Our integrator customers, the firms that build automated transport into factories and warehouses, keep asking for a driverless pallet stacker to run under their own fleet software. It should carry and stack 800 x 1,200 and 1,000 x 1,200 mm pallets, including the kind with boards all round the bottom: 1,500 kg at a 600 mm load centre, 3,000 mm lift, and a full laden lift within 30 seconds. They swap forks, so the carriage has to be ISO 2328 class 2A. Their doors and aisles allow 2.6 m height with the forks down, 1.7 m width, 2.4 m length and a 2.0 m turning radius. Some ride in goods lifts, so keep it under 1,600 kg empty.

It works indoors on dry concrete, with steps of up to 5 mm at the joints, and nobody wants wires or tape in the floor. I'd like at least 1.2 m/s on the long runs and an eight-hour shift on one charge; reckon on 900 W on average. The docks they already own touch the truck on its right-hand side, centred 375 mm over the floor, at 100 A. It has to suit ISO 3691-4. When the system is down, one person must be able to drive it by hand, and a dead one must be pushable. Count on ten years at 30,000 lifts a year.

We'd build about 200 a year, as a middle-priced product: no luxury, but these people do compare quotes. We have our own cutting, bending, welding, machining and paint shops, and the usual suppliers for castings, forgings, plastics, hydraulics, electronics and standard parts.

**Design reasoning**

**What the pallet and the doorway ask for**

The load hangs 600 mm ahead of the fork heels, at up to 3 m. The worst cases are full lift for the mast, every laden lift for the chassis welds, and an emergency stop with 1,400 kg of truck and 1,500 kg of load. The door limits the lowered height, and the goods lift limits the mass.

**Legs outside the pallet**

A counterbalanced truck needs no legs. But with the load 850 mm ahead of its front axle and its own centre of mass 800 mm behind, it needs 1,500 x 850 / 800 = 1,594 kg just to balance, so the mass limit leaves no margin. Legs under the forks are light, but boards round the pallet's bottom stop them. So two legs straddle the pallet, 1,300 mm apart inside, which leaves 50 mm a side on a 1,200 mm face. The load's centre then lies 87 mm behind the bogies, inside the wheelbase.

**Three metres of lift under a door**

With one stage, the rails must reach the upper carriage rollers, which sit 425 mm above the forks: over 3.4 m. Two stages stand 2.0 m high. Rams lift the inner mast 1,470 mm, and leaf chains move the carriage twice as far, from 60 to 3,000 mm.

Allowing 170 kg for carriage and forks and 270 kg for the inner mast, the rams carry (2 x 1,670 + 270) x 9.81 = 35.4 kN. One ram with a 45 mm rod would need 223 bar, above its 200 bar rating. Two need 111 bar and leave the middle free for cables and draw wires. The pump's 11.5 L/min over 3,181 mm² gives 60 mm/s, so the forks rise at 120 mm/s. The relief valve is sealed at 140 bar.

**Rollers, chains and forks**

At full lift the stages overlap by 350 mm between rollers. The load's 14.7 kN, 855 mm ahead of the rams, and the moving parts make about 13 kN·m, or 18.6 kN on each of the four rollers between the stages. On a flat 29 mm tread this would be 0.418 √(18,600 x 210,000 / (29 x 48.8)) = 694 MPa, and 776 MPa at a dynamic factor of 1.25. I accept about 820 MPa on S355, an estimate still to be tested. But the tread's 0.06 mm crown leaves only some 18 mm bearing, with about 1,080 MPa in the middle even at rest. A flatter crown or a harder track must come before release. Rolled mast profile would be slimmer and harder; I choose plain 130 x 50 x 16 channels and accept the bulk. Shims behind each roller and acetal pads set the side play.

Each chain carries 8.2 kN and breaks at 48.9 kN, a factor of six. The forks are bought forgings, 100 x 40 mm. At the heel, 750 kg x 9.81 x 600 mm gives less than 200 MPa, even with the 3.2 mm rebate for the sensor lead counted across the full width.

**One wheel that drives, steers and brakes**

Two differential wheels would need castors in the legs. One steered drive wheel in the middle lets the truck turn about its load axle. Rolling needs 2,900 x 9.81 x 0.02 x 0.115 = 65 N·m; the 1.5 kW motor and 28.3:1 gearbox give 112 N·m rated, 350 N·m peak. Turning the wheel on the spot takes about 0.6 x 7,000 N x 19 mm = 80 N·m, against 200 N·m from the steering servo through a 5:1 gear. A crossed roller ring carries the unit.

A rigid wheel would lose its grip on uneven floor, so the unit hangs on a swing frame. Two springs, 37 N/mm and preloaded 65 mm, give 4.8 kN at a 495 mm arm, or 6.0 kN at the wheel's 395 mm; the unit's weight brings it to about 7 kN. The pivot lies only 55 mm over the floor, so braking changes the wheel's load by just 55/395 of the braking force.

The 16 N·m spring brake gives 453 N·m at the wheel and 3.9 kN at the tyre. The gearbox's 500 N·m allows the brake 500 / 28.3 = 17.7 N·m at most, less gear losses, so its supplier must confirm the upper tolerance. Once closed, it stops the laden truck from 1.4 m/s in about 0.7 m, and on level floor needs a friction of about 0.52 body first and 0.61 forks first. In a dip it needs more, as each millimetre that the wheel drops takes 2 x 37 x (495/395)² = 116 N off its load.

**Legs that bend with every lift**

The bogies take 1,410 kg of the payload, 6.9 kN a leg. At the gusset's front edge, 912 mm back, that is 6.3 kN·m on a section modulus of about 60 cm³: 105 MPa, each time a load is picked up. Hence 120 x 60 tube with a 16 mm wall, and full-penetration gusset welds whose toes are ground and peened. Each leg stands on a bogie with two 85 mm wheels that rocks 4° either way, which takes up 6 mm between them.

**Finding the way, and driving by hand**

A navigation laser sits at 2.3 m, above people and most goods, on a portal of two posts. Two corner scanners and a contact edge guard the rear. None looks past the load, so forks first the truck is held to 0.3 m/s. A tiller serves for hand driving, also at 0.3 m/s. Its two swivel bearings stand 44 mm apart between centres: a 300 N pull half a metre up loads each with about 3.5 kN. A latching lever on the brake frees a dead truck. Its drive wheel stays as it stood, so the motor adaptor has four holes in its rim for a 14 mm bar of tempered steel, which must come with the truck and isn't in the model yet. The wheel takes about 80 N·m, and the servo, which has no brake, perhaps 20 when driven backward: 100 / 0.5 = 200 N at half a metre.

**A shift of energy, and its cables**

900 W for 8 h is 7.2 kWh; a 25.6 V, 314 Ah battery holds 8.0. The carriage's 8 mm cable runs over a pulley of 80 mm radius, and a sprung sleeve keeps it taut as the chains stretch. The pump's hose bends at 100 mm, against the 90 it allows. The motor's cables hang in loops with slack for both steering locks.

**Two hundred a year**

This volume pays for jigs, but hardly for large tools. Chassis, masts and carriage are sawn tube, channel and laser-cut plate, welded and painted. Legs, mast rails and the carriage's frame are S355; gussets, skirt and rear guard are S235. Shafts, pins and stubs are turned. The leg noses, with their wheel windows and rounded tips, are investment cast. The corner covers are vacuum-formed ABS; the flatter covers are bent sheet. Motors, gearbox, rams, chains, forks, sensors and battery are bought.

**Putting it together and getting back in**

The chassis gets its bogies and castors, then the swing frame and the drive unit from above. The outer mast is bolted on with eight M14 screws, and the inner mast with its carriage is lowered in. Portal, electrics, pump and battery follow, then the tiller's swivel, the covers and last the tiller itself. The battery lifts out and leaves sideways between mast and post. The rear covers come off with the tiller in place.

**Check against the brief**

The design below still lacks safety scanners on the leg noses, a flatter crown on the mast rollers or a harder track, and the bar for a dead truck; they must go in before release.

- 1,500 kg at 600 mm, 3,000 mm lift: height met at the fork heels; the load isn't shown until the rollers' crown or track is changed. The fork tips may sink about 44 mm under full load at the top, an estimate to be tested; the controller reckons the height at the tips, with the sag that the test gives. At the very top no stroke is left for this: 3,000 mm at the tips needs rams 22 mm longer in stroke, and a carriage height encoder with more than its 3 m of wire.
- Laden lift: met, 2,940 / 120 = 24.5 s of 30.
- Pallets: met, but on the 800 mm face of a EUR pallet the forks must be moved by hand to the 450 mm notches.
- ISO 2328 class 2A: met, 407 mm over the lips.
- Height 2,308, width 1,540, length 2,141 mm with the tiller up: met, against 2,600, 1,700 and 2,400.
- Turning radius: met, 1.80 m of 2.0.
- Mass: met on the estimate of 1,400 kg, under 1,600; to be weighed.
- Speed: met body first with the forks low, 1.4 m/s against 1.2; forks first only 0.3.
- Shift: met on the 900 W average with a new battery. Once it has lost a tenth of its capacity, the truck must charge at the dock during the shift. Would the buyer pay for 7.2 / 0.8 = 9.0 kWh, enough down to 80% capacity?
- Floor steps of 5 mm: to be tested laden. The bogies take up 6 mm, but to start with the small load wheels against a step the payload alone needs 1,410 x 9.81 / 2 x 20 / 37.5 = 3.7 kN, against the drive's peak of 350 / 0.115 = 3.0 kN. So the controller backs off and crosses it rolling. At 0.3 m/s the laden truck brings 2,900 x 0.3² / 2 = 131 J; a load wheel on the step raises its bogie's pivot by half of it, which even for the whole mass takes only 2,900 x 9.81 x 0.0025 = 71 J.
- Nothing in the floor: met, by the navigation laser.
- Fleet software: not shown. The truck has a computer and Wi-Fi; the interface, such as VDA 5050, must still be programmed and tried with a customer's system.
- Dock: side, height and current met, on the right as seen from the tiller, at 375 mm and 100 A. Its reach is to be tested, as the contacts lie 36 mm inside the leg's outer face; if it falls short, the charging box must stand further out.
- ISO 3691-4: missed forks first, where no scanner watches the path, else to be tested, above all braking on dusty floors, where the tyre may slide first. Each leg nose needs a safety scanner. Still to be worked out are its seat and guard by the bogie, its cable's way along the leg, and how high the load must ride for it to see underneath. Every scanner's field is set to cover the longest stop measured on dust.
- 300,000 lifts: to be tested. I estimate a million for the gusset welds; the rails under their rollers, once that pressure is brought down, and the mast's middle tie at its screw holes, need the test as much. At 90 mm high, like the lower tie, the middle one would see 204 MPa there, and drilled plate that bears 90 MPa two million times bears this only 170,000 times. The rams leave no room for a thicker tie, so it is 130 mm high: 204 x (90 - 15.5) / (130 - 15.5) = 133 MPa, for about 620,000.
- Hand driving: met when the fleet software is down; with the truck's own computer out as well, to be tested. Pushing: to be tested. The brake can be freed once four screws and the middle rear cover are off, but the truck then rolls the way its drive wheel stood when it died. So the wheel is first set straight with the bar, which swings between the drive springs.
- Price: not costed; quotes for the bought parts and the shops' hours are needed before release.

design.py (build123d, millimetres) builds the pieces and their assembly, and ends with product, the parts list, where each made piece names the folder of its shop programs. Its other words: bodies: what moves as one, the first standing still; joins: how the copies of a body hold; joints: a tree, each at 0 in the pose drawn; stops: copies that meet at the end of a range; loops: pins that close a linkage; couples: gears, screws, belts and cables; followers: pushed along until they touch; rolls: how it runs on the floor; springs: their two ends; cables: drawn only; order: each copy with the way it comes from, and how far; show: about six seconds of the product at work; along: threaded on before the wire is fixed; carries: the load of its use; yearly: how many are made in a year; spec: the ratings, loads, sizes and flows of such a product; drives: what moves each axis; tools: tool points with their payload; unit: two parts of one bought reducer or screw. Part 1 of 6:

FILE: design.py
"""Driverless straddle pallet stacker: 1,500 kg at 600 mm, 3,000 mm lift. The forks point to -y; y = 0 is the side panels' front edge."""

import math
from functools import cache

from build123d import *


# Chassis
BODY_X = 400  # half the body's width
SIDE_T = 10
BAY_X = BODY_X - SIDE_T
SIDE_Y = 450  # seam between side panel and corner cover
BODY_Z = 895
CLEARANCE = 30  # under the body
LEG_W, LEG_H, LEG_WALL, LEG_R = 120, 60, 16, 18  # the wall is thick so that it does not dent where the gusset ends on it
BEAM_WALL, BEAM_R = 8, 12
LEG_X, LEG_Z = 710, 52  # the leg's middle
DECK_Z = LEG_Z + LEG_H / 2
LEG_REAR, CAP_T = 352, 4
NOSE_Y, NOSE_L, NOSE_R, NOSE_EDGE = -745, 260, 45, 8
BEAM_Y, BEAM_W = -120, 200
GUSSET_Y, GUSSET_L, GUSSET_T = 20, 330, 8
GUSSET_X, GUSSET_LOW, GUSSET_HIGH = 732, 140, 475
GUSSET_SLOPE = math.atan2(GUSSET_HIGH - GUSSET_LOW, GUSSET_X - BODY_X)
FRONT_Y, FRONT_T, FRONT_Z = 100, 15, 730
REAR_Y, REAR_T = 375, 12
WALL_Y = REAR_Y + REAR_T  # the face that carries the electrics
TRAY_X, TRAY_Z, TRAY_T, FLOOR_T = 345, 400, 10, 12
HAND_HOLE = (300, 160)  # in the battery tray, over the lift hose
SKIRT_Y, SKIRT_Z, SKIRT_T, SKIRT_R = 745, 175, 8, 120
CASTOR_X, CASTOR_Y, CASTOR_D, CASTOR_TRAIL = 280, 560, 125, 35
CASTOR_DECK_X, CASTOR_DECK_T = 178, 12
CASTOR_Z = SKIRT_Z - CASTOR_DECK_T
CASTOR_HOLES = [(x, y) for x in (-45, 45) for y in (-30, 30)]
TAB_L, TAB_W, TAB_T, TAB_HOLE = 70, 40, 6, 52

# Load wheels
BOGIE_Y, WHEEL_PITCH = -892, 88
LOAD_WHEEL_D, LOAD_WHEEL_W, LOAD_CORE_D = 85, 60, 67
AXLE_Z = LOAD_WHEEL_D / 2
BEARING_W, WHEEL_SHIM, AXLE_PIN = 14, 2, (3, 35)  # 6204; the spring pins that keep an axle
ROCKER_X, ROCKER_T, ROCKER_H = LOAD_WHEEL_W / 2 + WHEEL_SHIM + 0.2, 8, 36
KEEPER_X, KEEPER_ROOT, KEEPER_W = 49, 17, 9  # the groove that a set screw enters in each rocker pin
BEARING_SEAT = 46.98  # N7, for the 47 mm outer rings of 6204 and 6005
WINDOW_X = ROCKER_X + ROCKER_T + 1

# Drive unit, all of it
STEER_Y = 565
DRIVE_WHEEL_D, DRIVE_WHEEL_W = 230, 75
DRIVE_Z = DRIVE_WHEEL_D / 2
WHEEL_PCD, LAY_X = 80, 80
HELICAL_RATIO, BEVEL_RATIO = 17 / 3, 5
MODULE, GEAR_TEETH, PINION_TEETH, BACKLASH = 2.5, 100, 20, 0.1
PINION_X = MODULE * (GEAR_TEETH + PINION_TEETH) / 2
GEAR_Z, GEAR_W, GEAR_HUB, KEY_W, KEYWAY = 284, 25, 2, 6, 12.8
SLEW_Z, SLEW_H, SLEW_BORE, SLEW_D = GEAR_Z + GEAR_W + GEAR_HUB, 25, 90, 210
SLEW_TOP, SEAT_DEPTH, STEER_SPIGOT = SLEW_Z + SLEW_H, 3, 68  # the slewing ring and the springs sit in milled seats
INNER_PCD, OUTER_PCD, SLEW_SCREWS, SLEW_SINK = 112, 187, 12, 8.6  # crossed roller ring RU148, with plain counterbored holes in both rings
CRADLE_Z, CRADLE_T, CRADLE_X = SLEW_TOP - SEAT_DEPTH, 20, (215, 250)
CRADLE_TOP = CRADLE_Z + CRADLE_T
PIVOT_Y, PIVOT_Z, CHEEK_X = 170, 55, 150  # a low pivot on a long arm, so that braking hardly changes the wheel's load
DROOP, BUMP = 3, 2  # degrees: the wheel drops 21, the whole depth of its tread, and rises 14
CRADLE_Y = (PIVOT_Y + (WALL_Y - PIVOT_Y) / math.cos(math.radians(BUMP)) + (CRADLE_TOP - PIVOT_Z) * math.tan(math.radians(BUMP)), 620, 710)  # the front edge meets the rear wall at full bump
CHEEK_Y, CHEEK_SCREWS_Y, CHEEK_DOWEL_Y, DOWEL_DEPTH = (405, 515), (420, 500), 460, 18
CHEEK_MIDDLE = CHEEK_X + CRADLE_T / 2
CRADLE_TIE, CRADLE_TIE_WALL, CRADLE_TIE_AT = 80, 5, (345, 175)
CRADLE_WINDOW = (CHEEK_X + CRADLE_T + 6, 300)  # in the rear wall: half its width, and its top
BUSH_FLANGE, COLLAR_T, LUG_T, LUG_EAR, LUG_SCREW_Y = 1.5, 6, 25, 20, 36
LUG_X = CHEEK_X + CRADLE_T + BUSH_FLANGE + 0.5 + COLLAR_T
LUG_SCREWS = [(s * (LUG_X + LUG_T / 2), PIVOT_Y + k * LUG_SCREW_Y) for s in (1, -1) for k in (1, -1)]
SPRING_X, SPRING_Y, SPRING_D, SPRING_WIRE, SPRING_L, SPRING_FREE = 205, 665, 75, 10, 160, 225
SPRING_Z, SPRING_SLOT, CAP_H = CRADLE_TOP - SEAT_DEPTH, (46, 18, -2.5), 10  # the slot: length, width, offset
SLEW_SEAT, SPRING_SEAT = SLEW_D + 0.15, SPRING_D + 1
STOP_D, SPRING_ROD, ROD_THREAD = 32, 280, 24
STOP_TOP = PIVOT_Z + (CRADLE_Z - PIVOT_Z) / math.cos(math.radians(DROOP)) - (SPRING_Y + math.sqrt((STOP_D - 1) ** 2 - SPRING_SLOT[1] ** 2) / 2 - PIVOT_Y) * math.tan(math.radians(DROOP))  # the plate lies on the posts at full droop
MOTOR_Z, MOTOR_H, MOTOR_PCD, MOTOR_SPIGOT, RECESS = 380, 220, 165, 130, 13
INPUT_BORE, DISC_BORE, SHAFT_TIGHT = 19, 20, 0.02  # the input pinion and the brake's hub are pressed on the motor's shaft ends
SHAFT_SHOULDER = 50  # under the motor's flange; the input pinion stops on it
BRAKE_D, BRAKE_H, BRAKE_PCD, RELEASE_Z, RELEASE_R, RELEASE_ANGLE = 128, 48, 112, 12, 68, 10  # the hand release is a stirrup round the brake
BRAKE_FLANGE_T, DISC_T, AIR_GAP = 9, 12, 0.2  # the disc rubs on the brake's own steel flange, as the motor's end shield is aluminium
BRAKE_Z = MOTOR_Z + MOTOR_H + BRAKE_FLANGE_T
DISC_Z = BRAKE_Z + AIR_GAP / 2
RELEASE_KNOB = 85  # from the brake's axis; lifted, the knob clears the bulkhead at full droop
TERMINAL_BOX = ((-100, -62), (-36, 36), (MOTOR_H - 62, MOTOR_H - 8))
LOOP_X, LOOP_Z = -87, 490  # the motor's cables leave its terminal box downward, and hang in loops
HOME, FLAG_H = (80, -80), 8  # the home switch finds a screw's head on the ring gear
SWITCH_GAP = 2  # half the range of the inductive switches
STEER_HOLES = [(x, y) for x in (-40, 40) for y in (-40, 40)]

# Mast
RAIL_D, RAIL_W, RAIL_WALL, RAIL_REAR, RAIL_GAP = 130, 50, 16, 10, 3
RAIL_FRONT, RAIL_Y = RAIL_REAR - RAIL_D, RAIL_REAR - RAIL_D / 2
OUTER_X, OUTER_TOP = 378, 1970
INNER_X, INNER_Z, INNER_TOP = OUTER_X - 2 * RAIL_W - RAIL_GAP, 112, 2000  # INNER_X is the middle of the web
FOOT_T = 20
MAST_Z = DECK_Z + FOOT_T
STROKE, RAISED = 1470, 25  # of the rams; how far they stand out as drawn
BRACKET_T, BRACKET_TOP, BRACKET_TIP, DOUBLER_T, DOUBLER_Z = 10, 770, 900, 8, 1755
BRACKET_SCREWS, DOUBLER_SCREWS = [(RAIL_Y + y, z) for y in (-14, 14) for z in (710, 735)], [(RAIL_Y, z) for z in (1845, 1870)]  # they hold these plates to the rail for welding
TIE_T, TIE_H, MIDDLE_TIE_H = 20, 90, 130  # the middle tie is high, as the rams leave no room for a thicker one
TIE_Y = FRONT_Y - TIE_T
TIE_Z = (MAST_Z, BRACKET_TOP - TIE_H)
TIE_HOLES = [(x, 25) for x in (-290, -110, 110, 290)]
YOKE_Z, YOKE_T, UPPER_TIE_H = 1760, 25, 60
RIB_X, RIB_TOP, RIB_T, RIB_PORT = 300, 1860, 8, 30
CROWN_Y, CROWN_Z = 140, INNER_TOP - YOKE_T
INNER_TIE_X, INNER_TIE_Z = INNER_X - 12, 200  # it ends short of the inner rails' seams
RAM_X, RAM_Y, RAM_D, RAM_BORE, ROD_D, RAM_TOP = 335, 50, 57, 50, 45, 1875
ROLLER_D, ROLLER_W, ROLLER_BORE, RACE_D, RACE_W = 97.7, 33, 40, 56, 26  # the rollers come in grades 0.4 apart, and are picked to leave 0.2 to 0.6 in the gauged track
ROLLER_CROWN, ROLLER_EDGE = 0.06, 3  # the edge clears a root radius of 5 in the track
SHIM_T, ROLLER_SHIMS = 1, 2  # behind each roller lie 0 to 4 mm of shims, 1 and 0.5 thick, which set the side play
SIDE_PAD_D, SIDE_PAD_PROUD, SIDE_PLAY, STUB_L = 52, 1.5, 0.5, RACE_W - 0.5  # a pad on each roller's race takes the side thrust
SIDE_PAD_T, PEG_D, PEG_L = ROLLER_W + SIDE_PAD_PROUD - RACE_W, 10, 12
TOP_ROLLER_Z, FOOT_ROLLER_Z, CARRIAGE_ROLLER_Z = 1955, 160, (197, 535)
ROLLER_REACH = RAIL_WALL + SIDE_PLAY + SIDE_PAD_PROUD + ROLLER_W + ROLLER_SHIMS * SHIM_T  # from the back of a roller's track to its stub's shoulder
TOP_ROLLER_X, FOOT_ROLLER_X, CARRIAGE_ROLLER_X = INNER_X + ROLLER_REACH, OUTER_X - ROLLER_REACH, INNER_X - ROLLER_REACH
STUB_HOLES, STUB_DROP = (-28, 28), 15  # the top stub's screws lie below its axis
CARRIAGE_RANGE = (-RAISED - 15, STROKE - RAISED + 10)  # the carriage's stops lie beyond the rams' stroke, so that it always hangs in its chains
STOP_Z = (INNER_TIE_Z + TIE_H + 8 - CARRIAGE_RANGE[0], CROWN_Z - 8 - CARRIAGE_RANGE[1])  # the heads of its stop screws meet the inner tie and the crown
CHAIN_X, CHAIN_H, CHAIN_PITCH, CHAIN_LINKS = 165, 15, 15.875, 111
CHAIN_PIN, CHAIN_SLOT, CHAIN_SLOT_PITCH = 5.94, 2.7, 5.1  # ISO 4347 LH1034
SHEAVES_X = (CHAIN_X, -CHAIN_X)
SHEAVE_Y, SHEAVE_Z, SHEAVE_R, SHEAVE_W = 15, 1915, 47.5, 30  # SHEAVE_R to the chain's pins; the tread is five pitches across
SHEAVE_LUG_T = 10
SHEAVE_GRIP = SHEAVE_W + 2 * SHEAVE_LUG_T + 2
FALL_Y = SHEAVE_Y - SHEAVE_R  # where the chains hang to the carriage
ANCHOR_Z, ANCHOR_STUD, ANCHOR_PIN, ANCHOR_EYE = 260, 125, 27, 37
FIXED_END = YOKE_Z + YOKE_T + 25  # the anchors' shoulders; the carriage's draw in 53 and the yoke's 10, which is 3.6 % of a chain
MOVING_END = 2 * (SHEAVE_Z - ANCHOR_PIN) + math.pi * SHEAVE_R - CHAIN_LINKS * CHAIN_PITCH - FIXED_END
CABLE_X, CABLE_D, CABLE_PORT_Z = 90, 8, 1685  # the carriage's cable
PULLEY_Y, PULLEY_Z, PULLEY_R, PULLEY_RIM = -25, 1892, 10 * CABLE_D, 18  # PULLEY_R to the cable's middle
PULLEY_D = 2 * PULLEY_R + CABLE_D + 2  # its rim passes 5 from the crown's edge, which keeps the cable in the groove
CABLE_FALL_Y, CABLE_RISE_Y = PULLEY_Y - PULLEY_R, PULLEY_Y + PULLEY_R
TENSIONER_Z, TENSIONER_T, TENSIONER_RANGE, SLEEVE_HEAD = 320, 20, (-20, 30), 14  # it takes in 20 of cable and gives 30
CABLE_SPRING_D, CABLE_WIRE, CABLE_SPRING_L, CABLE_SPRING_FREE = 30, 2, 75, 115
SLEEVE_Z = TENSIONER_Z - CABLE_SPRING_L
PAD_X, PAD_D, PAD_T, PAD_PLAY, PAD_SHIMS = INNER_X + RAIL_W / 2 - 2, 22, 10, 0.5, 2  # on the roller track's flange, 12 from the seam; shims set the play
PAD_SEAT = RAIL_REAR + PAD_PLAY + PAD_T + PAD_SHIMS * SHIM_T
GLASS_X, GLASS_Z, GLASS_T, GLASS_R = 300, (735, 1750), 5, 10
GLASS_HOLE, SWITCH_HOLE, CABLE_HOLE = 8, 16, 14  # the pane has room to grow round its screws
GLASS_HOLES = [(x, z) for x in (-270, 270) for z in (752, 1730)]
ENCODER_X, ENCODER_Y, ENCODER_FEET, TOP_SWITCH = 10, 70, 42, (-100, 1718)
WIRE_X, WIRE_PORT = -120, (-50, DECK_Z + 42)  # the carriage's draw-wire encoder on the front beam, and its lead
PORT_Z, RAM_SPIGOT, ELBOW_Y, NIPPLE_L = 150, 19, 165, 57
G38, G38_PITCH = 16.66, 1.337  # ISO 228 G3/8
HOSE_BEND, HOSE_CORNER = 100, (375, ELBOW_Y, 295)

# Carriage: ISO 2328 class 2A, 407 over the lips, 381 over the shoulders, lower lip 76 above the forks' underside
FORK_X, FORK_W, FORK_T, FORK_L = 255, 100, 40, 1070
HEEL_Y, FORK_Z, SHANK_TOP = -205, 110, 590
TIP_T, TIP_L, TAPER_L, TIP_R = 15, 120, 520, 35
SENSOR, SENSOR_Y, TIP_POCKET, TIP_ROOF = (13, 32, 8), 15 - FORK_L, (14, 110), 3.5  # the sensor stands back from the tip, in a pocket that opens downward
STRIP_T, REBATE, TIP_GUARD_W, STRIP_W, GROOVE = 3, 3.2, 40, 30, (5, 4)  # sunk strips close the pocket and the lead's groove
REBATE_FLOOR = [(0, REBATE - FORK_T), (TAPER_L - FORK_L, REBATE - FORK_T), (TIP_L - FORK_L, REBATE - TIP_T), (-FORK_L, REBATE - TIP_T)]
SENSOR_HOLES, TIP_GUARD_HOLES = [(0, SENSOR_Y + y) for y in (8, 24)], [(x, y - FORK_L) for x in (-13, 13) for y in (20, 100)]
STRIP_HOLES = [(8 * (-1) ** k, -30 - 178 * k) for k in range(6)]
FACE_Y, FACE_T, FACE_X, FACE_H, LIP = HEEL_Y + FORK_T, 15, 425, 407, 13
FACE_Z = FORK_Z - FORK_T + 76
FACE_TOP, BAR_H, BAR_T = FACE_Z + FACE_H, 80, 20
BAR_Y = FACE_Y + FACE_T + BAR_T
NOTCHES = [s * (FORK_X + x) for s in (-1, 1) for x in (-60, -30, 0, 60, 110)]  # the second pair suits the 800 face of an EN 13698-1 pallet
FORK_STOP_X = FACE_X - 11
HOOK_W, HOOK_D, HOOK_H, HOOK_LIP, HOOK_REBATE, HOOK_PLAY, LATCH_Y = 80, FACE_T + BAR_T, 28, 12, 16.5, 2, 14
PLATE_X, PLATE_T, FACE_WINDOW = 200, 20, (290, FACE_X - 20)  # roller plates; the openings beside them
PLATE_Y = RAIL_REAR - 3  # their rear edge
HOUSING_X, HOUSING_Y, HOUSING_Z, HOUSING_T = 125, HEEL_Y + 2, (404, 570), 2
HOUSING_HOLES = [(x, 505) for x in (-105, 105)]
CAMERA_W, CAMERA_H, CAMERA_Z, CAMERA_EAR = 196, 32, 430, 107
FLAP_Y, FLAP_Z, FLAP_L, FLAP_ANGLE = HOUSING_Y + 20, 392, 295, 9
FLAP_X = HOUSING_X - HOUSING_T - 0.5
FLAP_SWITCH = (FLAP_X - HOUSING_T - SWITCH_GAP, FACE_Y - 18, 235)  # the flap's flange covers it from 30 before the shanks onward
FLAP_SPRING_Z, SWITCH_TAB_X, FLAP_PORT = 190, FLAP_SWITCH[0] - 4, (30, FLAP_SWITCH[2])
FLAP_SPRING_D, FLAP_WIRE, FLAP_SPRING_L, FLAP_SPRING_FREE = 22, 1.6, 81.4, 95
JUNCTION, CAMERA_PORT = (0, 510, 110, 50, 35), (0, 465)

# Sensor portal
POST_X, POST_W, POST_D, POST_WALL, POST_Y = 395, 120, 80, 4, 385
HEAD_X, HEAD_Y = POST_X + POST_W / 2, POST_Y - POST_D / 2
SEAT_T, SHOE_W, SHOE_Z, SHOE_LEAD = 8, 45, 657, 6
SHOE_SHIMS = 3  # the portal goes on with 3 of air a side; 0 to 6 shims then fill what is there
SHOE_X = BODY_X + SHOE_SHIMS * SHIM_T
SHOE_MIDDLE = (SHOE_Z + BODY_Z) / 2
SHOE_HOLES = [(408, SHOE_MIDDLE + z) for z in (-80, 0, 80)]
DUCT = (362, 405)  # where the cables enter a post
HEAD_Z, HEAD_TOP, HEAD_CHAMFER, HEAD_T, APRON_Z = 1735, 2140, 65, 2, 1675
HEAD_FLOOR = HEAD_Z + 3
DOOR_Y, DOOR_Z, DOOR_LOW_Y, DOOR_TOP_Y = 558, (1790, 2050), 533, 515
DOOR_TABS_Z = (1830, 2010)
HUMP_X, HUMP_Y, HUMP_TOP, HUMP_CHAMFER = 103, (372, 515), 2240, (33, 45)
HUMP_SIDE = [(HUMP_X, HEAD_TOP), (HUMP_X, HUMP_TOP - HUMP_CHAMFER[1]), (HUMP_X - HUMP_CHAMFER[0], HUMP_TOP)]
LASER_Y, LASER_D, LASER_H = 450, 66, 70
LASER_HOLES = [(x, y) for x in (-42, 42) for y in (-42, 42)]
ANTENNA_X, ANTENNA_Y, ANTENNA_H, ANTENNA_L = 332, 455, 65, 200
LAMP_Y, AMBER_Z, LINE_LAMP_Z, SIDE_STOP = 423, 2015, 1890, (440, 1778)
GREEN_LAMP = (HEAD_X - HEAD_CHAMFER / 2, LAMP_Y, HEAD_TOP - HEAD_CHAMFER / 2)
LINE_LAMP_REACH, LAMP_T, REAR_LAMP_Y, LAMP_PORT = 52, 4, 600, (40, 515)
DISPLAY, DISPLAY_X, DISPLAY_Y, DISPLAY_Z, DISPLAY_T = (260, 185, 45), 205, 470, 1482, 5
RACK_Y, RACK_T = 365, 5
PANEL_HOLE = 22.3  # 22 mm buttons and lamps

# Covers, guard and charging box
COVER_X, COVER_T, COVER_R, COVER_DRAFT = 260, 3, 90, 12
COVER_TOP, COVER_Y, COVER_Z = 938, 740, SKIRT_Z + 2
COVER_BROW, COVER_KNEE = (590, 140), (470, 900)  # y and radius; z and radius
COVER_SLOPE = math.atan2(COVER_Y - COVER_BROW[0], COVER_TOP - COVER_KNEE[0])
COVER_HOLES = [(SIDE_Y + TAB_HOLE, 770), (547, SKIRT_Z + TAB_HOLE)]
SHEET_T = 1.5
CONSOLE_Z, MIDDLE_X = COVER_TOP + 1, COVER_X + 10
MIDDLE_KNEE = (COVER_Y + 1, COVER_KNEE[0] + math.tan(COVER_SLOPE / 2))
CONSOLE_STOP, CONSOLE_KEY, CONSOLE_SCREW_X = (235, 426), (-230, 426), 150
CONSOLE_BUTTONS = [(x, -95) for x in (-95, 95)]  # reset and start, on the slope beside the tiller
LID_Y, LID_HEM = (110, HEAD_Y - 4), 35
LID_HOLE = (240, BODY_Z + TAB_W / 2)
GUARD_X, GUARD_Y, GUARD_R, GUARD_Z = 440, (570, 840), 70, (32, 100)
GUARD_T, GUARD_FLOOR_T, GUARD_PLATE_T = 4, 10, 8
BUMPER, BUMPER_RAIL_T, BUMPER_PORT = 26, 5, (145, GUARD_Z[0] + 18)
GUARD_HOLES = [(x, 75) for x in (-100, 0, 100)]
SCANNER_X, SCANNER_Y, SCANNER_PORT = 385, 755, (150, 135)
BOX_X, BOX_Y, BOX_W, BOX_Z, BOX_T = 715, 159, 158, 535, 2
CHARGE_Z, CHARGE_PORT_Z = 375, 505
BOX_HOLES = [(BOX_Y + y, 551) for y in (-30, 70)]

# Tiller
SWIVEL_Y, SHELF_Z, SHELF_T, SHELF_W = 765, 700, 12, 100
SHELF_TOP = SHELF_Z + SHELF_T
SHELF_HOLES = [(x, z) for x in (-62, 62) for z in (720, 790)]
WING_X, WING_Y, CLAMP_Y, CLAMP_SCREWS_X = -248, (495, 523), 509, (-237, -157)  # the shelf's wing carries the clamp of the motor's cables
MOTOR_CABLES = [(9, -223, -26), (9, -209, -13), (9, -195, 0), (5, -181, 13), (6, -170, 25)]  # three phases, brake, encoder: diameter, x in the clamp, y in the terminal box
SEAM_Z = SHELF_Z + SHELF_T / 2  # the rear cover parts at the shelf, so that it comes off with the tiller in place
BULKHEAD_T, BULKHEAD_PORT = 6, (25, 52)  # across, and down the slope from the seam
BULKHEAD_HOLES = [(x, y) for y in (-24, 24) for x in (-105, 105)]
INLET, INLET_BODY, INLET_FLANGE, INLET_SCREW_X = (185, 50), (84, 40, 75), (112, 56, 5), 49  # the socket for a hand charger, in the bulkhead
INLET_HOLES = [(INLET[0] + x, INLET[1]) for x in (-INLET_SCREW_X, INLET_SCREW_X)]
SWIVEL_H, SWIVEL_D, SWIVEL_PCD, SWIVEL, SWIVEL_GAP, PLUNGER_SEAT = 56, 96, 76, 90, 12, 20
DETENT_Y, DETENT_BALL, DETENT_STROKE, DIMPLE, DETENT_GAP = -SWIVEL_PCD / 2, 8, 2.5, 5.5, 0.5  # the plunger's ball drops into a hole in the clevis's base, and holds 1.9 N m
DETENT_DROP = (DETENT_BALL - math.sqrt(DETENT_BALL ** 2 - DIMPLE ** 2)) / 2
STOP_ANGLE = math.radians(SWIVEL) + 2 * math.asin(16 / SWIVEL_PCD)  # where the heads of the fixed M10 screws meet that of the moving one
SWIVEL_STOPS = [(s * SWIVEL_PCD / 2 * math.sin(STOP_ANGLE), SWIVEL_PCD / 2 * math.cos(STOP_ANGLE)) for s in (1, -1)]
FORK_BASE = SHELF_TOP + SWIVEL_H + SWIVEL_GAP  # underside of the tiller's clevis
TILLER_Y, TILLER_Z, TILLER_LEAN, TILLER_SWING = SWIVEL_Y + 15, 865, 12, 80  # pulled right down at full lock, the head passes 28 over the covers
TILLER_X, TILLER_HEAD_H, GRIP_Y = 235, 180, -18  # the grips lie ahead of the stem
STEM, STEM_WALL, STEM_L, CLEVIS_X, CLEVIS_T = 40, 4, 220, 26, 5
STRUT_X, STRUT_ARM, STOP_ARM, TILLER_SWITCH_ARM = 35, 159, 35, 55  # gas spring, stops and brake switch
CLEVIS_Y, CLEVIS_BASE = (-30, 70), 12


def on_stem(swing, behind, along):
    """The (y, z) of a point that goes with the tiller, when this is pulled down so far."""
    spot = Vector(behind, along).rotate(Axis.Z, TILLER_LEAN - swing)
    return TILLER_Y + spot.X, TILLER_Z + spot.Y


UPRIGHT_STOP, LOWER_STOP = on_stem(0, -STEM / 2 - 6, STOP_ARM), on_stem(TILLER_SWING, STEM / 2 + 6, STOP_ARM)
TILLER_SWITCH = on_stem(50, 0, TILLER_SWITCH_ARM)  # the stem covers it from 29 to 71 degrees, where the head lies beyond the bumper; outside these the truck brakes

# Electrics and hydraulics: (x, z) of the middle, then width, height and depth, all
BATTERY = (630, 215, 450)  # lifted clear of the body, it leaves sideways between mast and post
BATTERY_Y = 228
BATTERY_HOLES = [(x, y) for x in (-326, 326) for y in (-60, 60)]
HEAT_X, HEAT_Z, HEAT_T = (-375, -135), (372, 800), 6
HEAT_HOLES = [(x, z) for x in (-363, -147) for z in (385, 586, 787)]
TRACTION_DRIVE, STEERING_DRIVE, PUMP_DRIVE = (-255, 725, 180, 140, 65), (-255, 590, 150, 90, 45), (-255, 450, 160, 130, 65)
FUSE, BRANCH_FUSES, PRECHARGE, CONVERTER, MONITOR = (25, 875, 180, 40, 35), (-232, 840, 200, 50, 35), (175, 805, 80, 30, 25), (160, 600, 120, 60, 40), (-15, 650, 220, 50, 30)
CONTACTORS = FIRST_CONTACTOR, SECOND_CONTACTOR, CHARGE_CONTACTOR = [(175, z, 110, 60, 60) for z in (860, 750, 675)]
WALL_UNITS = (FUSE, BRANCH_FUSES, *CONTACTORS, PRECHARGE, CONVERTER, MONITOR)
COMPUTER, SAFETY, RADIO, BOARD = (-190, 1960, 220, 150, 60), (215, 1990, 190, 100, 80), (35, 1990, 120, 80, 35), (90, 1830, 140, 90, 1.6)
BOARD_HOLES = [(x, y) for x in (-65, 0, 65) for y in (-40, 40)]
BOARD_PLUGS = {"supply": (-58, 0), "contactor": (-48, 34), "amber": (-24, 34), "green": (24, 34), "line": (24, -34), "rear line": (-24, -34)}  # (x, z); pairs stand 14 apart
BOARD_POST = 10
PUMP_X, PUMP_Z, PUMP_EAR, PUMP_PORT_X = 314, 480, 62, 345
PUMP_BOLTS = [(x, y) for x in (-43, 43) for y in (23, 127)]
PUMP_AXIS, TANK_NECK, TANK_X, TANK_Y = 75, 94, (-60, 70), (8, 238)
GAUGE_PORT, G14, G14_PITCH = (-50, 70, 18), 13.16, 1.337  # ISO 228 G1/4, on the rams' side of the check valve
BATTERY_PORT, CHARGE_PORT, MAST_PORT = (-100, 875), (-355, 825), (355, 1790)

SIDES = (1, -1)
X, Y, Z = Vector(1, 0, 0), Vector(0, 1, 0), Vector(0, 0, 1)
PITCH = {3: 0.5, 4: 0.7, 5: 0.8, 6: 1, 8: 1.25, 10: 1.5, 12: 1.75, 14: 2, 16: 2, 20: 1.5}
CLEAR = {3: 3.4, 4: 4.5}  # ISO 273 holes
CUT = Mode.SUBTRACT


# Drawing aids. Those that draw work in the sketch or part that is open.

def plan(z=0):
    """Sketch in x, y; extrudes upward."""
    return Plane.XY.offset(z)


def side(x=0):
    """Sketch in y, z; extrudes toward +x."""
    return Plane.YZ.offset(x)


def front(y=0):
    """Sketch in x, z; extrudes toward the forks."""
    return Plane.XZ.offset(-y)


def at(x=0, y=0, z=0, way=Z):
    """A place for a piece whose own z points along way."""
    return Location(Plane((x, y, z), x_dir=X if abs(way.X) < 0.1 else Y, z_dir=way))


def flip(s):
    """Half a turn for the copy on the -x side."""
    return Rot(0, 0, 90 - 90 * s)


def circle_of(d, count, start=0):
    return [(d / 2 * math.cos(math.radians(start + 360 * k / count)), d / 2 * math.sin(math.radians(start + 360 * k / count))) for k in range(count)]


def mirrored(*half):
    """The corners of one half, followed by those of the other."""
    return [*half, *[(-p[0], *p[1:]) for p in reversed(half)]]


def corner(a, b, c, r):
    """Start, middle, end and centre of the arc that rounds the corner b."""
    p, q = (a - b).normalized(), (c - b).normalized()
    half, inward = math.acos(p.dot(q)) / 2, (p + q).normalized()
    centre = b + inward * (r / math.sin(half))
    return b + p * (r / math.tan(half)), centre - inward * r, b + q * (r / math.tan(half)), centre


def outline(*points, mode=Mode.ADD):
    """A closed outline; a third number rounds that corner."""
    spots = [Vector(p[0], p[1]) for p in points]
    turns = [corner(spots[k - 1], spots[k], spots[(k + 1) % len(spots)], p[2])[:3] if p[2:] else (spots[k],) for k, p in enumerate(points)]
    edges = []
    for here, ahead in zip(turns, turns[1:] + turns[:1]):
        if len(here) == 3:
            edges.append(Edge.make_three_point_arc(*here))
        if (ahead[0] - here[-1]).length > 1e-6:
            edges.append(Edge.make_line(here[-1], ahead[0]))
    add(Face(Wire(edges)), mode=mode)


def panel(u, v, r=0, mode=Mode.ADD):
    """A rectangle between two pairs of limits, with corners of radius r."""
    outline(*[(u[i], v[k], r)[:3 if r else 2] for i, k in ((0, 0), (1, 0), (1, 1), (0, 1))], mode=mode)


def holes(d, points):
    with Locations(*points):
        Circle(d / 2, mode=CUT)


def half_section(*points):
    """The half section of a round piece from (diameter, z); a third number chamfers that corner."""
    spots, corners = [Vector(p[0] / 2, p[1]) for p in points], []
    for k, p in enumerate(points):
        ends = [spots[k] + (spots[i % len(spots)] - spots[k]).normalized() * p[2] for i in (k - 1, k + 1)] if p[2:] else [spots[k]]
        corners += [(e.X, e.Y) for e in ends]
    outline(*corners)


def clip_groove(d, root, z, width):
    return [(d, z), (root, z), (root, z + width), (d, z + width)]


def block(x, y, z, mode=Mode.ADD):
    with Locations((sum(x) / 2, sum(y) / 2, sum(z) / 2)):
        Box(abs(x[1] - x[0]), abs(y[1] - y[0]), abs(z[1] - z[0]), mode=mode)


def rod(d, start, way, length, mode=Mode.ADD):
    with Locations(at(*start, way)):
        Cylinder(d / 2, length, align=(Align.CENTER, Align.CENTER, Align.MIN), mode=mode)


def drill(d, starts, way, depth):
    for start in starts:
        rod(d, start, way, depth, CUT)


def blind_hole(d, starts, way, depth):
    """It ends in the drill's point."""
    for start in starts:
        rod(d, start, way, depth, CUT)
        with Locations(at(*(Vector(start) + way * depth), way)):
            Cone(d / 2, 0, 0.3 * d, align=(Align.CENTER, Align.CENTER, Align.MIN), mode=CUT)


def blind_thread(d, starts, way, depth):
    """A tapped hole, with the core hole running on for three pitches."""
    drill(d, starts, way, depth)
    blind_hole(d - PITCH[d], starts, way, depth + 3 * PITCH[d])


def countersink(d, starts, way, depth):
    """The hole for an ISO 10642 screw, whose head lies 0.1 under the face."""
    across = 2.24 * d + 0.2
    for start in starts:
        rod(CLEAR[d], start, way, depth, CUT)
        with Locations(at(*start, way)):
            Cone(across / 2, 0, across / 2, align=(Align.CENTER, Align.CENTER, Align.MIN), mode=CUT)


def fold(plane, t, radius, *points):
    """Bent sheet along points (u, v, from, to) in the plane; it lies left of that line and spans from..to along the plane's normal. A fifth number is that bend's own inside radius."""
    spots, flat = [Vector(p[0], p[1]) for p in points], []

    def lay():
        origin, along = flat[0][0], (flat[-1][0] - flat[0][0]).normalized()
        rim = [(s, lo) for s, lo, _ in flat] + [(s, hi) for s, _, hi in reversed(flat)]
        rim = [plane.from_local_coords((s.X, s.Y, w)) for s, w in rim]
        rim = [p for p, q in zip(rim, rim[1:] + rim[:1]) if (p - q).length > 1e-6]
        extrude(Face(Wire.make_polygon(rim)), t, dir=plane.from_local_coords(origin + Z.cross(along)) - plane.from_local_coords(origin))

    for k, p in enumerate(points):
        turn = (spots[k] - spots[k - 1]).cross(spots[k + 1] - spots[k]).Z if 0 < k < len(points) - 1 else 0
        if abs(turn) < 1e-3:
            flat.append((spots[k], p[2], p[3]))
            continue
        inside = p[4] if p[4:] else radius
        line, other = (inside + t, inside) if turn > 0 else (inside, inside + t)
        *arc, centre = corner(spots[k - 1], spots[k], spots[k + 1], line)
        flat.append((arc[0], p[2], p[3]))
        lay()
        flat = [(arc[2], p[2], p[3])]
        near, far = ([plane.from_local_coords(centre + (a - centre) * f + Z * p[2]) for a in arc] for f in (1, other / line))
        bend = Wire([Edge.make_three_point_arc(*near), Edge.make_line(near[2], far[2]), Edge.make_three_point_arc(*far[::-1]), Edge.make_line(far[0], near[0])])
        extrude(Face(bend), p[3] - p[2], dir=plane.z_dir)
    lay()


def tube_section(w, h, wall, r):
    RectangleRounded(w, h, r)
    RectangleRounded(w - 2 * wall, h - 2 * wall, r - wall, mode=CUT)


def teeth(count, start=0):
    """Involute spur teeth of 20 degrees, the first on the angle start."""
    pitch, pressure = MODULE * count / 2, math.radians(20)
    base, root, tip = pitch * math.cos(pressure), pitch - 1.25 * MODULE, pitch + MODULE
    involute = lambda r: math.tan(math.acos(base / r)) - math.acos(base / r)
    half = lambda r: (math.pi * MODULE / 2 - BACKLASH) / (2 * pitch) + involute(pitch) - involute(max(r, base))
    low = max(base, root + 0.4 * MODULE)
    flank = [(r, half(r)) for r in (low + (tip - low) * (k / 5) ** 1.5 for k in range(6))]
    foot = (root, half(low) + 0.35 * MODULE / root)
    edges = []
    for k in range(count):
        spot = lambda r, a: Vector(r, 0).rotate(Axis.Z, start + math.degrees(a) + 360 * k / count)
        for s in SIDES:
            edges.append(Edge.make_spline([spot(r, s * a) for r, a in flank]))
            edges.append(Edge.make_three_point_arc(spot(foot[0], s * foot[1]), spot(root + 0.45 * (low - root), s * (half(low) + 0.08 * MODULE / root)), spot(low, s * half(low))))
        edges.append(Edge.make_three_point_arc(spot(tip, -half(tip)), spot(tip, 0), spot(tip, half(tip))))
        edges.append(Edge.make_three_point_arc(spot(*foot), spot(root, math.pi / count), spot(root, 2 * math.pi / count - foot[1])))
    add(Face(Wire(edges)))


def feet(unit):
    """The (x, z) of an electric unit's screws: four, or two on a low one."""
    x, z, w, h, _ = unit
    return [(x + s * (w / 2 - 7), z + k * (h / 2 - 10)) for s in SIDES for k in (SIDES if h > 60 else (0,))]


# Chassis

@cache
def make_leg():
    with BuildPart() as leg:
        with BuildSketch(front()):
            tube_section(LEG_W, LEG_H, LEG_WALL, LEG_R)
        extrude(amount=LEG_REAR - CAP_T - NOSE_Y)
    return leg.part


@cache
def make_leg_cap():
    with BuildPart() as cap:
        with BuildSketch(front()):
            RectangleRounded(LEG_W - CAP_T, LEG_H - CAP_T, LEG_R - CAP_T / 2)
            holes(6, [(0, -LEG_H / 2 + LEG_WALL + 5)])  # vent
        extrude(amount=CAP_T)
    return cap.part


@cache
def make_leg_nose(bored=True):
    """Origin on the floor under the joint with the leg."""
    middle, low = BOGIE_Y - NOSE_Y, DECK_Z - LEG_H
    reach = WHEEL_PITCH / 2 + LOAD_WHEEL_D / 2 + 4
    with BuildPart() as nose:
        with BuildSketch(side(-LEG_W / 2)):
            outline((0, low), (0, DECK_Z), (middle - 10, DECK_Z, 400), (-NOSE_L, DECK_Z - 14), (-NOSE_L, low + 8), (middle - 50, low - 10, 100), (middle + 65, low - 10, 100), (-30, low, 100))
        extrude(amount=LEG_W)
        with BuildSketch(plan()):
            outline(*mirrored((LEG_W / 2, 0), (LEG_W / 2, -NOSE_L, NOSE_R)))
        extrude(amount=2 * DECK_Z, mode=Mode.INTERSECT)
        walls = [f for f in nose.faces() if abs(f.normal_at().Z) < 0.1 and f.center().Y < -1]
        fillet([e for f in walls for e in f.edges() if abs(e.tangent_at().Z) < 0.9], NOSE_EDGE)
        with BuildSketch(plan()):
            outline(*mirrored((WINDOW_X, middle + reach, 10), (WINDOW_X, middle - reach + 22, 10), (LOAD_WHEEL_W / 2 + 4, middle - reach, 6)))
        extrude(amount=2 * DECK_Z, mode=CUT)
        if bored:
            drill(20, [(-LEG_W / 2, middle, AXLE_Z)], X, LEG_W)
            drill(8, [(s * KEEPER_X, middle, AXLE_Z) for s in SIDES], Z, DECK_Z)
    return nose.part


def cross_beam(width, *tapped):
    with BuildPart() as beam:
        with BuildSketch(side()):
            tube_section(width, LEG_H, BEAM_WALL, BEAM_R)
        extrude(amount=LEG_X - LEG_W / 2, both=True)
        drill(5, [(x, y, LEG_H / 2) for x, y in tapped], -Z, BEAM_WALL)
    return beam.part


def make_front_beam():
    return cross_beam(BEAM_W, *[(WIRE_X, FALL_Y + s * ENCODER_FEET - BEAM_Y - BEAM_W / 2) for s in SIDES])


def make_rear_beam():
    return cross_beam(LEG_W)


def side_panel(charging):
    with BuildPart() as plate:
        with BuildSketch(side()):
            outline((0, DECK_Z), (LEG_REAR + 3, DECK_Z), (LEG_REAR + 3, CLEARANCE), (SIDE_Y, CLEARANCE), (SIDE_Y, BODY_Z), (0, BODY_Z, 8))
            holes(14, SHOE_HOLES)  # with room for the welding of both frames
            if charging:
                holes(36, [(BOX_Y, CHARGE_PORT_Z)])
                holes(8, BOX_HOLES)
        extrude(amount=SIDE_T)
    return plate.part


def make_left_panel():
    return side_panel(False)


def make_right_panel():
    return side_panel(True)


def make_front_wall():
    with BuildPart() as wall:
        with BuildSketch(front()):
            panel((-BAY_X, BAY_X), (DECK_Z, FRONT_Z))
            holes(14, [(x, z + h) for z in TIE_Z for x, h in TIE_HOLES])
            holes(30, [(0, PORT_Z)])  # the distributor's nipple
            holes(14, [WIRE_PORT])
        extrude(amount=FRONT_T)
    return wall.part


def make_rear_wall():
    """Carries the tiller's shelf, the pump and the electrics"""
    between = POST_X - POST_W / 2 - 5
    with BuildPart() as wall:
        with BuildSketch(front()):
            outline(*mirrored((BAY_X, CLEARANCE), (BAY_X, BODY_Z), (between, BODY_Z), (between, CONSOLE_Z)))
            panel((-CRADLE_WINDOW[0], CRADLE_WINDOW[0]), (DECK_Z + FLOOR_T, CRADLE_WINDOW[1]), 10, CUT)
            holes(44, [BATTERY_PORT])
            holes(36, [CHARGE_PORT, (PUMP_PORT_X, PUMP_Z)])
            holes(10, [*SHELF_HOLES, *[(PUMP_X + s * PUMP_EAR, PUMP_Z) for s in SIDES]])
            holes(6, HEAT_HOLES)
            holes(5, [p for unit in WALL_UNITS for p in feet(unit)])
        extrude(amount=REAR_T)
        blind_thread(6, [(s * CONSOLE_SCREW_X, -REAR_T / 2, CONSOLE_Z) for s in SIDES], -Z, 12)
    return wall.part


def make_floor_plate():
    with BuildPart() as plate:
        with BuildSketch():
            panel((-BAY_X, BAY_X), (FRONT_Y + FRONT_T, REAR_Y))
            for s in SIDES:
                panel((s * (CHEEK_X - 4), s * (CHEEK_X + CRADLE_T + 4)), (PIVOT_Y - 35, PIVOT_Y + 80), 6, CUT)  # the drive's cheeks
            panel((-90, 90), (PIVOT_Y - 35, PIVOT_Y + 50), 25, CUT)  # hand hole and drain
            holes(12, LUG_SCREWS)
        extrude(amount=FLOOR_T)
    return plate.part


def make_battery_tray():
    with BuildPart() as tray:
        with BuildSketch():
            panel((-TRAY_X, TRAY_X), (FRONT_Y + FRONT_T - BATTERY_Y, REAR_Y - BATTERY_Y))
            RectangleRounded(*HAND_HOLE, 30, mode=CUT)
            holes(8, BATTERY_HOLES)
        extrude(amount=TRAY_T)
    return tray.part


@cache
def make_gusset_slope():
    with BuildPart() as slope:
        span = (-GUSSET_L / 2 + GUSSET_T, GUSSET_L / 2 - GUSSET_T)
        fold(front(), GUSSET_T, 10, (GUSSET_X, DECK_Z, *span), (GUSSET_X, GUSSET_LOW, *span), (BODY_X + GUSSET_T * math.sin(GUSSET_SLOPE), GUSSET_HIGH - GUSSET_T * math.sin(GUSSET_SLOPE) * math.tan(GUSSET_SLOPE), *span))
    return slope.part


@cache
def make_gusset_cheek():
    """Its weld to the leg is full-penetration; the toe is ground to R5 and peened round the outer corner"""
    with BuildPart() as cheek:
        with BuildSketch(front(GUSSET_T / 2)):
            outline((BODY_X, DECK_Z), (GUSSET_X, DECK_Z), (GUSSET_X, GUSSET_LOW, 10 + GUSSET_T), (BODY_X, GUSSET_HIGH))
        extrude(amount=GUSSET_T)
    return cheek.part


def make_skirt():
    span, inside = (CLEARANCE, SKIRT_Z), SKIRT_R - SKIRT_T
    with BuildPart() as skirt:
        fold(plan(), SKIRT_T, inside, *mirrored((BODY_X, SIDE_Y, *span), (BODY_X, SKIRT_Y, *span)))
        drill(8, [(x, SKIRT_Y, z) for x, z in GUARD_HOLES], -Y, SKIRT_T)
        drill(24, [(s * SCANNER_PORT[0], SKIRT_Y, SCANNER_PORT[1]) for s in SIDES], -Y, SKIRT_T)
    return skirt.part


@cache
def make_castor_deck():
    edge = BODY_X - SKIRT_T
    with BuildPart() as deck:
        with BuildSketch(plan(-CASTOR_DECK_T / 2)):
            outline((CASTOR_DECK_X, WALL_Y), (BAY_X, WALL_Y), (BAY_X, SIDE_Y + 1), (edge, SIDE_Y + 1), (edge, SKIRT_Y - SKIRT_T, SKIRT_R - SKIRT_T), (CASTOR_DECK_X, SKIRT_Y - SKIRT_T))
            holes(10, [(CASTOR_X + x, CASTOR_Y + y) for x, y in CASTOR_HOLES])
            holes(20.3, [(SPRING_X, SPRING_Y)])
        extrude(amount=CASTOR_DECK_T)
    return deck.part


@cache
def make_cover_tab():
    """Welded on by its end, at the origin, or by its side; its outer face is z = 0"""
    with BuildPart() as tab:
        with BuildSketch(plan(-TAB_T)):
            outline((0, -TAB_W / 2), (TAB_L, -TAB_W / 2, 8), (TAB_L, TAB_W / 2, 8), (0, TAB_W / 2))
            holes(6, [(TAB_HOLE, 0)])
        extrude(amount=TAB_T)
    return tab.part

# Load wheels and castors

@cache
def make_rocker():
    with BuildPart() as rocker:
        with BuildSketch(side(-ROCKER_T / 2)):
            SlotCenterToCenter(WHEEL_PITCH, ROCKER_H)
            holes(20.03, [(k * WHEEL_PITCH / 2, 0) for k in (-1, 0, 1)])
        extrude(amount=ROCKER_T)
        drill(AXLE_PIN[0], [(0, s * WHEEL_PITCH / 2, ROCKER_H / 2) for s in SIDES], -Z, ROCKER_H)
    return rocker.part


@cache
def make_rocker_pin():
    """Origin at its inner end; tapped for a puller"""
    length = LEG_W / 2 - ROCKER_X
    with BuildPart() as pin:
        with BuildSketch(Plane.XZ):
            half_section((8, 0), (19.98, 0, 1), *clip_groove(19.98, KEEPER_ROOT, KEEPER_X - ROCKER_X - KEEPER_W / 2, KEEPER_W), (19.98, length, 0.5), (8, length))
        revolve(axis=Axis.Z)
    return pin.part


@cache
def make_wheel_axle():
    """g6: it slides through the rockers and two 6204 bearings, and a spring pin keeps each end"""
    end = ROCKER_X + ROCKER_T
    with BuildPart() as axle:
        with BuildSketch(Plane.XZ):
            half_section((0, -end), (19.99, -end, 0.8), (19.99, end, 0.8), (0, end))
        revolve(axis=Axis.Z)
        drill(AXLE_PIN[0], [(0, 10, s * (end - ROCKER_T / 2)) for s in SIDES], -Y, 20)
    return axle.part


@cache
def make_wheel_spacer():
    """Between a wheel's inner rings; its belly keeps it in line while the axle is out"""
    w = LOAD_WHEEL_W / 2 - BEARING_W - 0.05
    with BuildPart() as spacer:
        with BuildSketch(Plane.XZ):
            half_section((20.5, -w), (26, -w), (26, 3 - w), (39.5, 10 - w), (39.5, w - 10), (26, w - 3), (26, w), (20.5, w))
        revolve(axis=Axis.Z)
    return spacer.part


@cache
def make_load_wheel():
    """The polyurethane tread, cast on its core."""
    w = LOAD_WHEEL_W / 2
    with BuildPart() as wheel:
        with BuildSketch(Plane.XZ):
            half_section((LOAD_CORE_D, -w), (LOAD_WHEEL_D, -w, 2), (LOAD_WHEEL_D, w, 2), (LOAD_CORE_D, w))
        revolve(axis=Axis.Z)
    return wheel.part


@cache
def make_load_wheel_core():
    w, shoulder = LOAD_WHEEL_W / 2, LOAD_WHEEL_W / 2 - BEARING_W
    with BuildPart() as core:
        with BuildSketch(Plane.XZ):
            half_section((BEARING_SEAT, -w, 0.5), (LOAD_CORE_D, -w), (LOAD_CORE_D, w), (BEARING_SEAT, w, 0.5), (BEARING_SEAT, shoulder), (41, shoulder), (41, -shoulder), (BEARING_SEAT, -shoulder))
        revolve(axis=Axis.Z)
    return core.part


@cache
def make_castor_plate():
    with BuildPart() as plate:
        with BuildSketch(plan(CASTOR_Z - 6)):
            RectangleRounded(115, 85, 10)
            holes(11, CASTOR_HOLES)
        extrude(amount=6)
        rod(66, (0, 0, CASTOR_Z - 6), -Z, 11.9)
        rod(20, (0, 0, CASTOR_Z - 6), -Z, 26)
        rod(34, (0, 0, CASTOR_Z - 30.1), -Z, 3)
    return plate.part


@cache
def make_castor_fork():
    crown = CASTOR_Z - 18
    with BuildPart() as fork:
        with BuildSketch(side(-33)):
            outline((-34, crown), (-34, crown - 20), (CASTOR_TRAIL - 14, CASTOR_D / 2 - 16, 12), (CASTOR_TRAIL + 18, CASTOR_D / 2 - 16, 12), (CASTOR_TRAIL + 18, crown - 20), (36, crown))
        extrude(amount=66)
        block((-26, 26), (-60, 80), (0, crown - 12), CUT)
        drill(20.1, [(0, 0, crown)], -Z, 13)
        rod(15, (-33, CASTOR_TRAIL, CASTOR_D / 2), X, 66)
    return fork.part


@cache
def make_castor_wheel():
    with BuildPart() as wheel:
        with BuildSketch(Plane.XZ):
            half_section((15.1, -25.8), (30, -25.8), (30, -25), (CASTOR_D, -25, 4), (CASTOR_D, 25, 4), (30, 25), (30, 25.8), (15.1, 25.8))
        revolve(axis=Axis.Z)
    return wheel.part


# Drive unit
INNER_HOLES, OUTER_HOLES = (circle_of(d, SLEW_SCREWS, 180 / SLEW_SCREWS) for d in (INNER_PCD, OUTER_PCD))


def make_drive_plate(milled=True):
    """The slewing ring's seat and the steering motor's pilot are milled in one set-up, which fixes the gears' centre distance."""
    (narrow, wide), (near, step, far) = CRADLE_X, [y - STEER_Y for y in CRADLE_Y]
    springs = [(s * SPRING_X, SPRING_Y - STEER_Y) for s in SIDES]
    with BuildPart() as plate:
        with BuildSketch():
            outline(*mirrored((narrow, near, 15), (narrow, step - 35, 20), (wide, step, 20), (wide, far, 35)))
            holes(152, [(0, 0)])
            holes(8, [*OUTER_HOLES, *[(PINION_X + x, y) for x, y in STEER_HOLES]])
            holes(STEER_SPIGOT if milled else STEER_SPIGOT - 3, [(PINION_X, 0)])
            holes(12, [HOME])
            holes(11, [(s * CHEEK_MIDDLE, y - STEER_Y) for s in SIDES for y in CHEEK_SCREWS_Y])
            holes(10.03, [(s * CHEEK_MIDDLE, CHEEK_DOWEL_Y - STEER_Y) for s in SIDES])
            with Locations(*[(x, y + SPRING_SLOT[2]) for x, y in springs]):
                SlotOverall(*SPRING_SLOT[:2], rotation=90, mode=CUT)
        extrude(amount=CRADLE_T)
        if milled:
            drill(SLEW_SEAT, [(0, 0, 0)], Z, SEAT_DEPTH)
            drill(SPRING_SEAT, [(x, y, CRADLE_T) for x, y in springs], -Z, SEAT_DEPTH)
    return plate.part


@cache
def make_drive_cheek():
    """One side of the swing frame; it reaches over the rear beam and through the rear wall to the drive plate."""
    eye, (near, far) = 25, CHEEK_Y
    with BuildPart() as cheek:
        with BuildSketch(side(-CRADLE_T / 2)):
            outline((PIVOT_Y - eye, PIVOT_Z - eye, eye), (PIVOT_Y + eye, PIVOT_Z - eye, eye), (PIVOT_Y + eye, PIVOT_Z + 10, 20), (225, 105, 30), (430, 125, 40), (far, CRADLE_Z - 25, 40), (far, CRADLE_Z), (near, CRADLE_Z),
                    (near, 225, 25), (285, 225, 60), (PIVOT_Y - eye, 140, 60))
            holes(23, [(PIVOT_Y, PIVOT_Z)])
        extrude(amount=CRADLE_T)
        blind_thread(10, [(0, y, CRADLE_Z) for y in CHEEK_SCREWS_Y], -Z, 23)
        blind_hole(9.97, [(0, CHEEK_DOWEL_Y, CRADLE_Z)], -Z, DOWEL_DEPTH)
    return cheek.part


def make_cradle_tie():
    with BuildPart() as tie:
        with BuildSketch(side()):
            tube_section(CRADLE_TIE, CRADLE_TIE, CRADLE_TIE_WALL, 2 * CRADLE_TIE_WALL)
        extrude(amount=CHEEK_X, both=True)
    return tie.part


@cache
def make_pivot_lug():
    """Origin on the pivot. Screwed under the floor plate, where it finds its place on its pin."""
    top, boss = DECK_Z - PIVOT_Z, 23
    with BuildPart() as lug:
        with BuildSketch(side(-LUG_T / 2)):
            outline(*mirrored((boss, -boss, boss - 1), (boss, top - LUG_EAR, 3), (LUG_SCREW_Y + 14, top - LUG_EAR, 3), (LUG_SCREW_Y + 14, top)))
            holes(20, [(0, 0)])
        extrude(amount=LUG_T)
        drill(13, [(0, s * LUG_SCREW_Y, top) for s in SIDES], -Z, LUG_EAR)
    return lug.part


def headed_pin(d, grip, head, root, clip):
    """The head bears on z = 0; the clip's groove begins past the grip."""
    with BuildPart() as pin:
        with BuildSketch(Plane.XZ):
            half_section((0, -d / 8 - 2), (head, -d / 8 - 2, 0.5), (head, 0), (d - 0.04, 0), *clip_groove(d - 0.04, root, grip + 0.2, clip), (d - 0.04, grip + clip + 3.2, 0.8), (0, grip + clip + 3.2))
        revolve(axis=Axis.Z)
    return pin.part


@cache
def make_pivot_pin():
    """Origin on its lug's face; pressed in up to the collar, which takes the side thrust."""
    with BuildPart() as pin:
        with BuildSketch(Plane.XZ):
            half_section((0, CHEEK_X - LUG_X), (19.96, CHEEK_X - LUG_X, 1), (19.96, -COLLAR_T), (30, -COLLAR_T, 0.5), (30, 0), (20.04, 0), (20.04, LUG_T - 1, 1), (0, LUG_T - 1))
        revolve(axis=Axis.Z)
    return pin.part


@cache
def make_pivot_bush():
    """Origin under its flange."""
    with BuildPart() as bush:
        with BuildSketch(Plane.XZ):
            half_section((20, -CRADLE_T), (23, -CRADLE_T), (23, 0), (30, 0), (30, BUSH_FLANGE), (20, BUSH_FLANGE))
        revolve(axis=Axis.Z)
    return bush.part


@cache
def make_spring_post():
    """Origin on the castor deck. Its top is the cradle's lower stop."""
    top = STOP_TOP - SKIRT_Z
    with BuildPart() as post:
        with BuildSketch(Plane.XZ):
            half_section((0, -10), (20, -10, 1), (20, 0), (STOP_D, 0), (STOP_D, top, 0.5), (0, top))
        revolve(axis=Axis.Z)
        blind_thread(16, [(0, 0, top)], -Z, ROD_THREAD + 3)
    return post.part


@cache
def make_spring_rod():
    """Origin on its upper end."""
    with BuildPart() as stud:
        with BuildSketch(Plane.XZ):
            half_section((0, -SPRING_ROD), (16, -SPRING_ROD, 0.6), (16, 0), (0, 0))
        revolve(axis=Axis.Z)
    return stud.part


@cache
def make_spring_cap():
    """Origin on the spring's upper end. Its nut sets the wheel's load, and takes up the tread's wear."""
    spigot = SPRING_D - 2 * SPRING_WIRE - 1
    with BuildPart() as cap:
        with BuildSketch(Plane.XZ):
            half_section((17, -8), (spigot, -8, 2), (spigot, 0), (SPRING_D - 1, 0), (SPRING_D - 1, CAP_H, 1), (17, CAP_H))
        revolve(axis=Axis.Z)
    return cap.part


@cache
def make_drive_spring():
    return ring(SPRING_D - 2 * SPRING_WIRE, SPRING_D, SPRING_L)


@cache
def make_ring_gear(cut=True):
    with BuildPart() as gear:
        with BuildSketch():
            teeth(GEAR_TEETH) if cut else Circle(MODULE * (GEAR_TEETH + 2) / 2)
        extrude(amount=GEAR_W)
        rod(135, (0, 0, GEAR_W), Z, GEAR_HUB)
        drill(SLEW_BORE + 0.04, [(0, 0, 0)], Z, GEAR_W + GEAR_HUB)
        chamfer([e for e in gear.edges().filter_by(GeomType.CIRCLE) if abs(e.radius - SLEW_BORE / 2) < 0.1], 1)
        drill(9, [(x, y, 0) for x, y in INNER_HOLES], Z, GEAR_W + GEAR_HUB)
        drill(8, [(*HOME, 0)], Z, GEAR_W)
    return gear.part
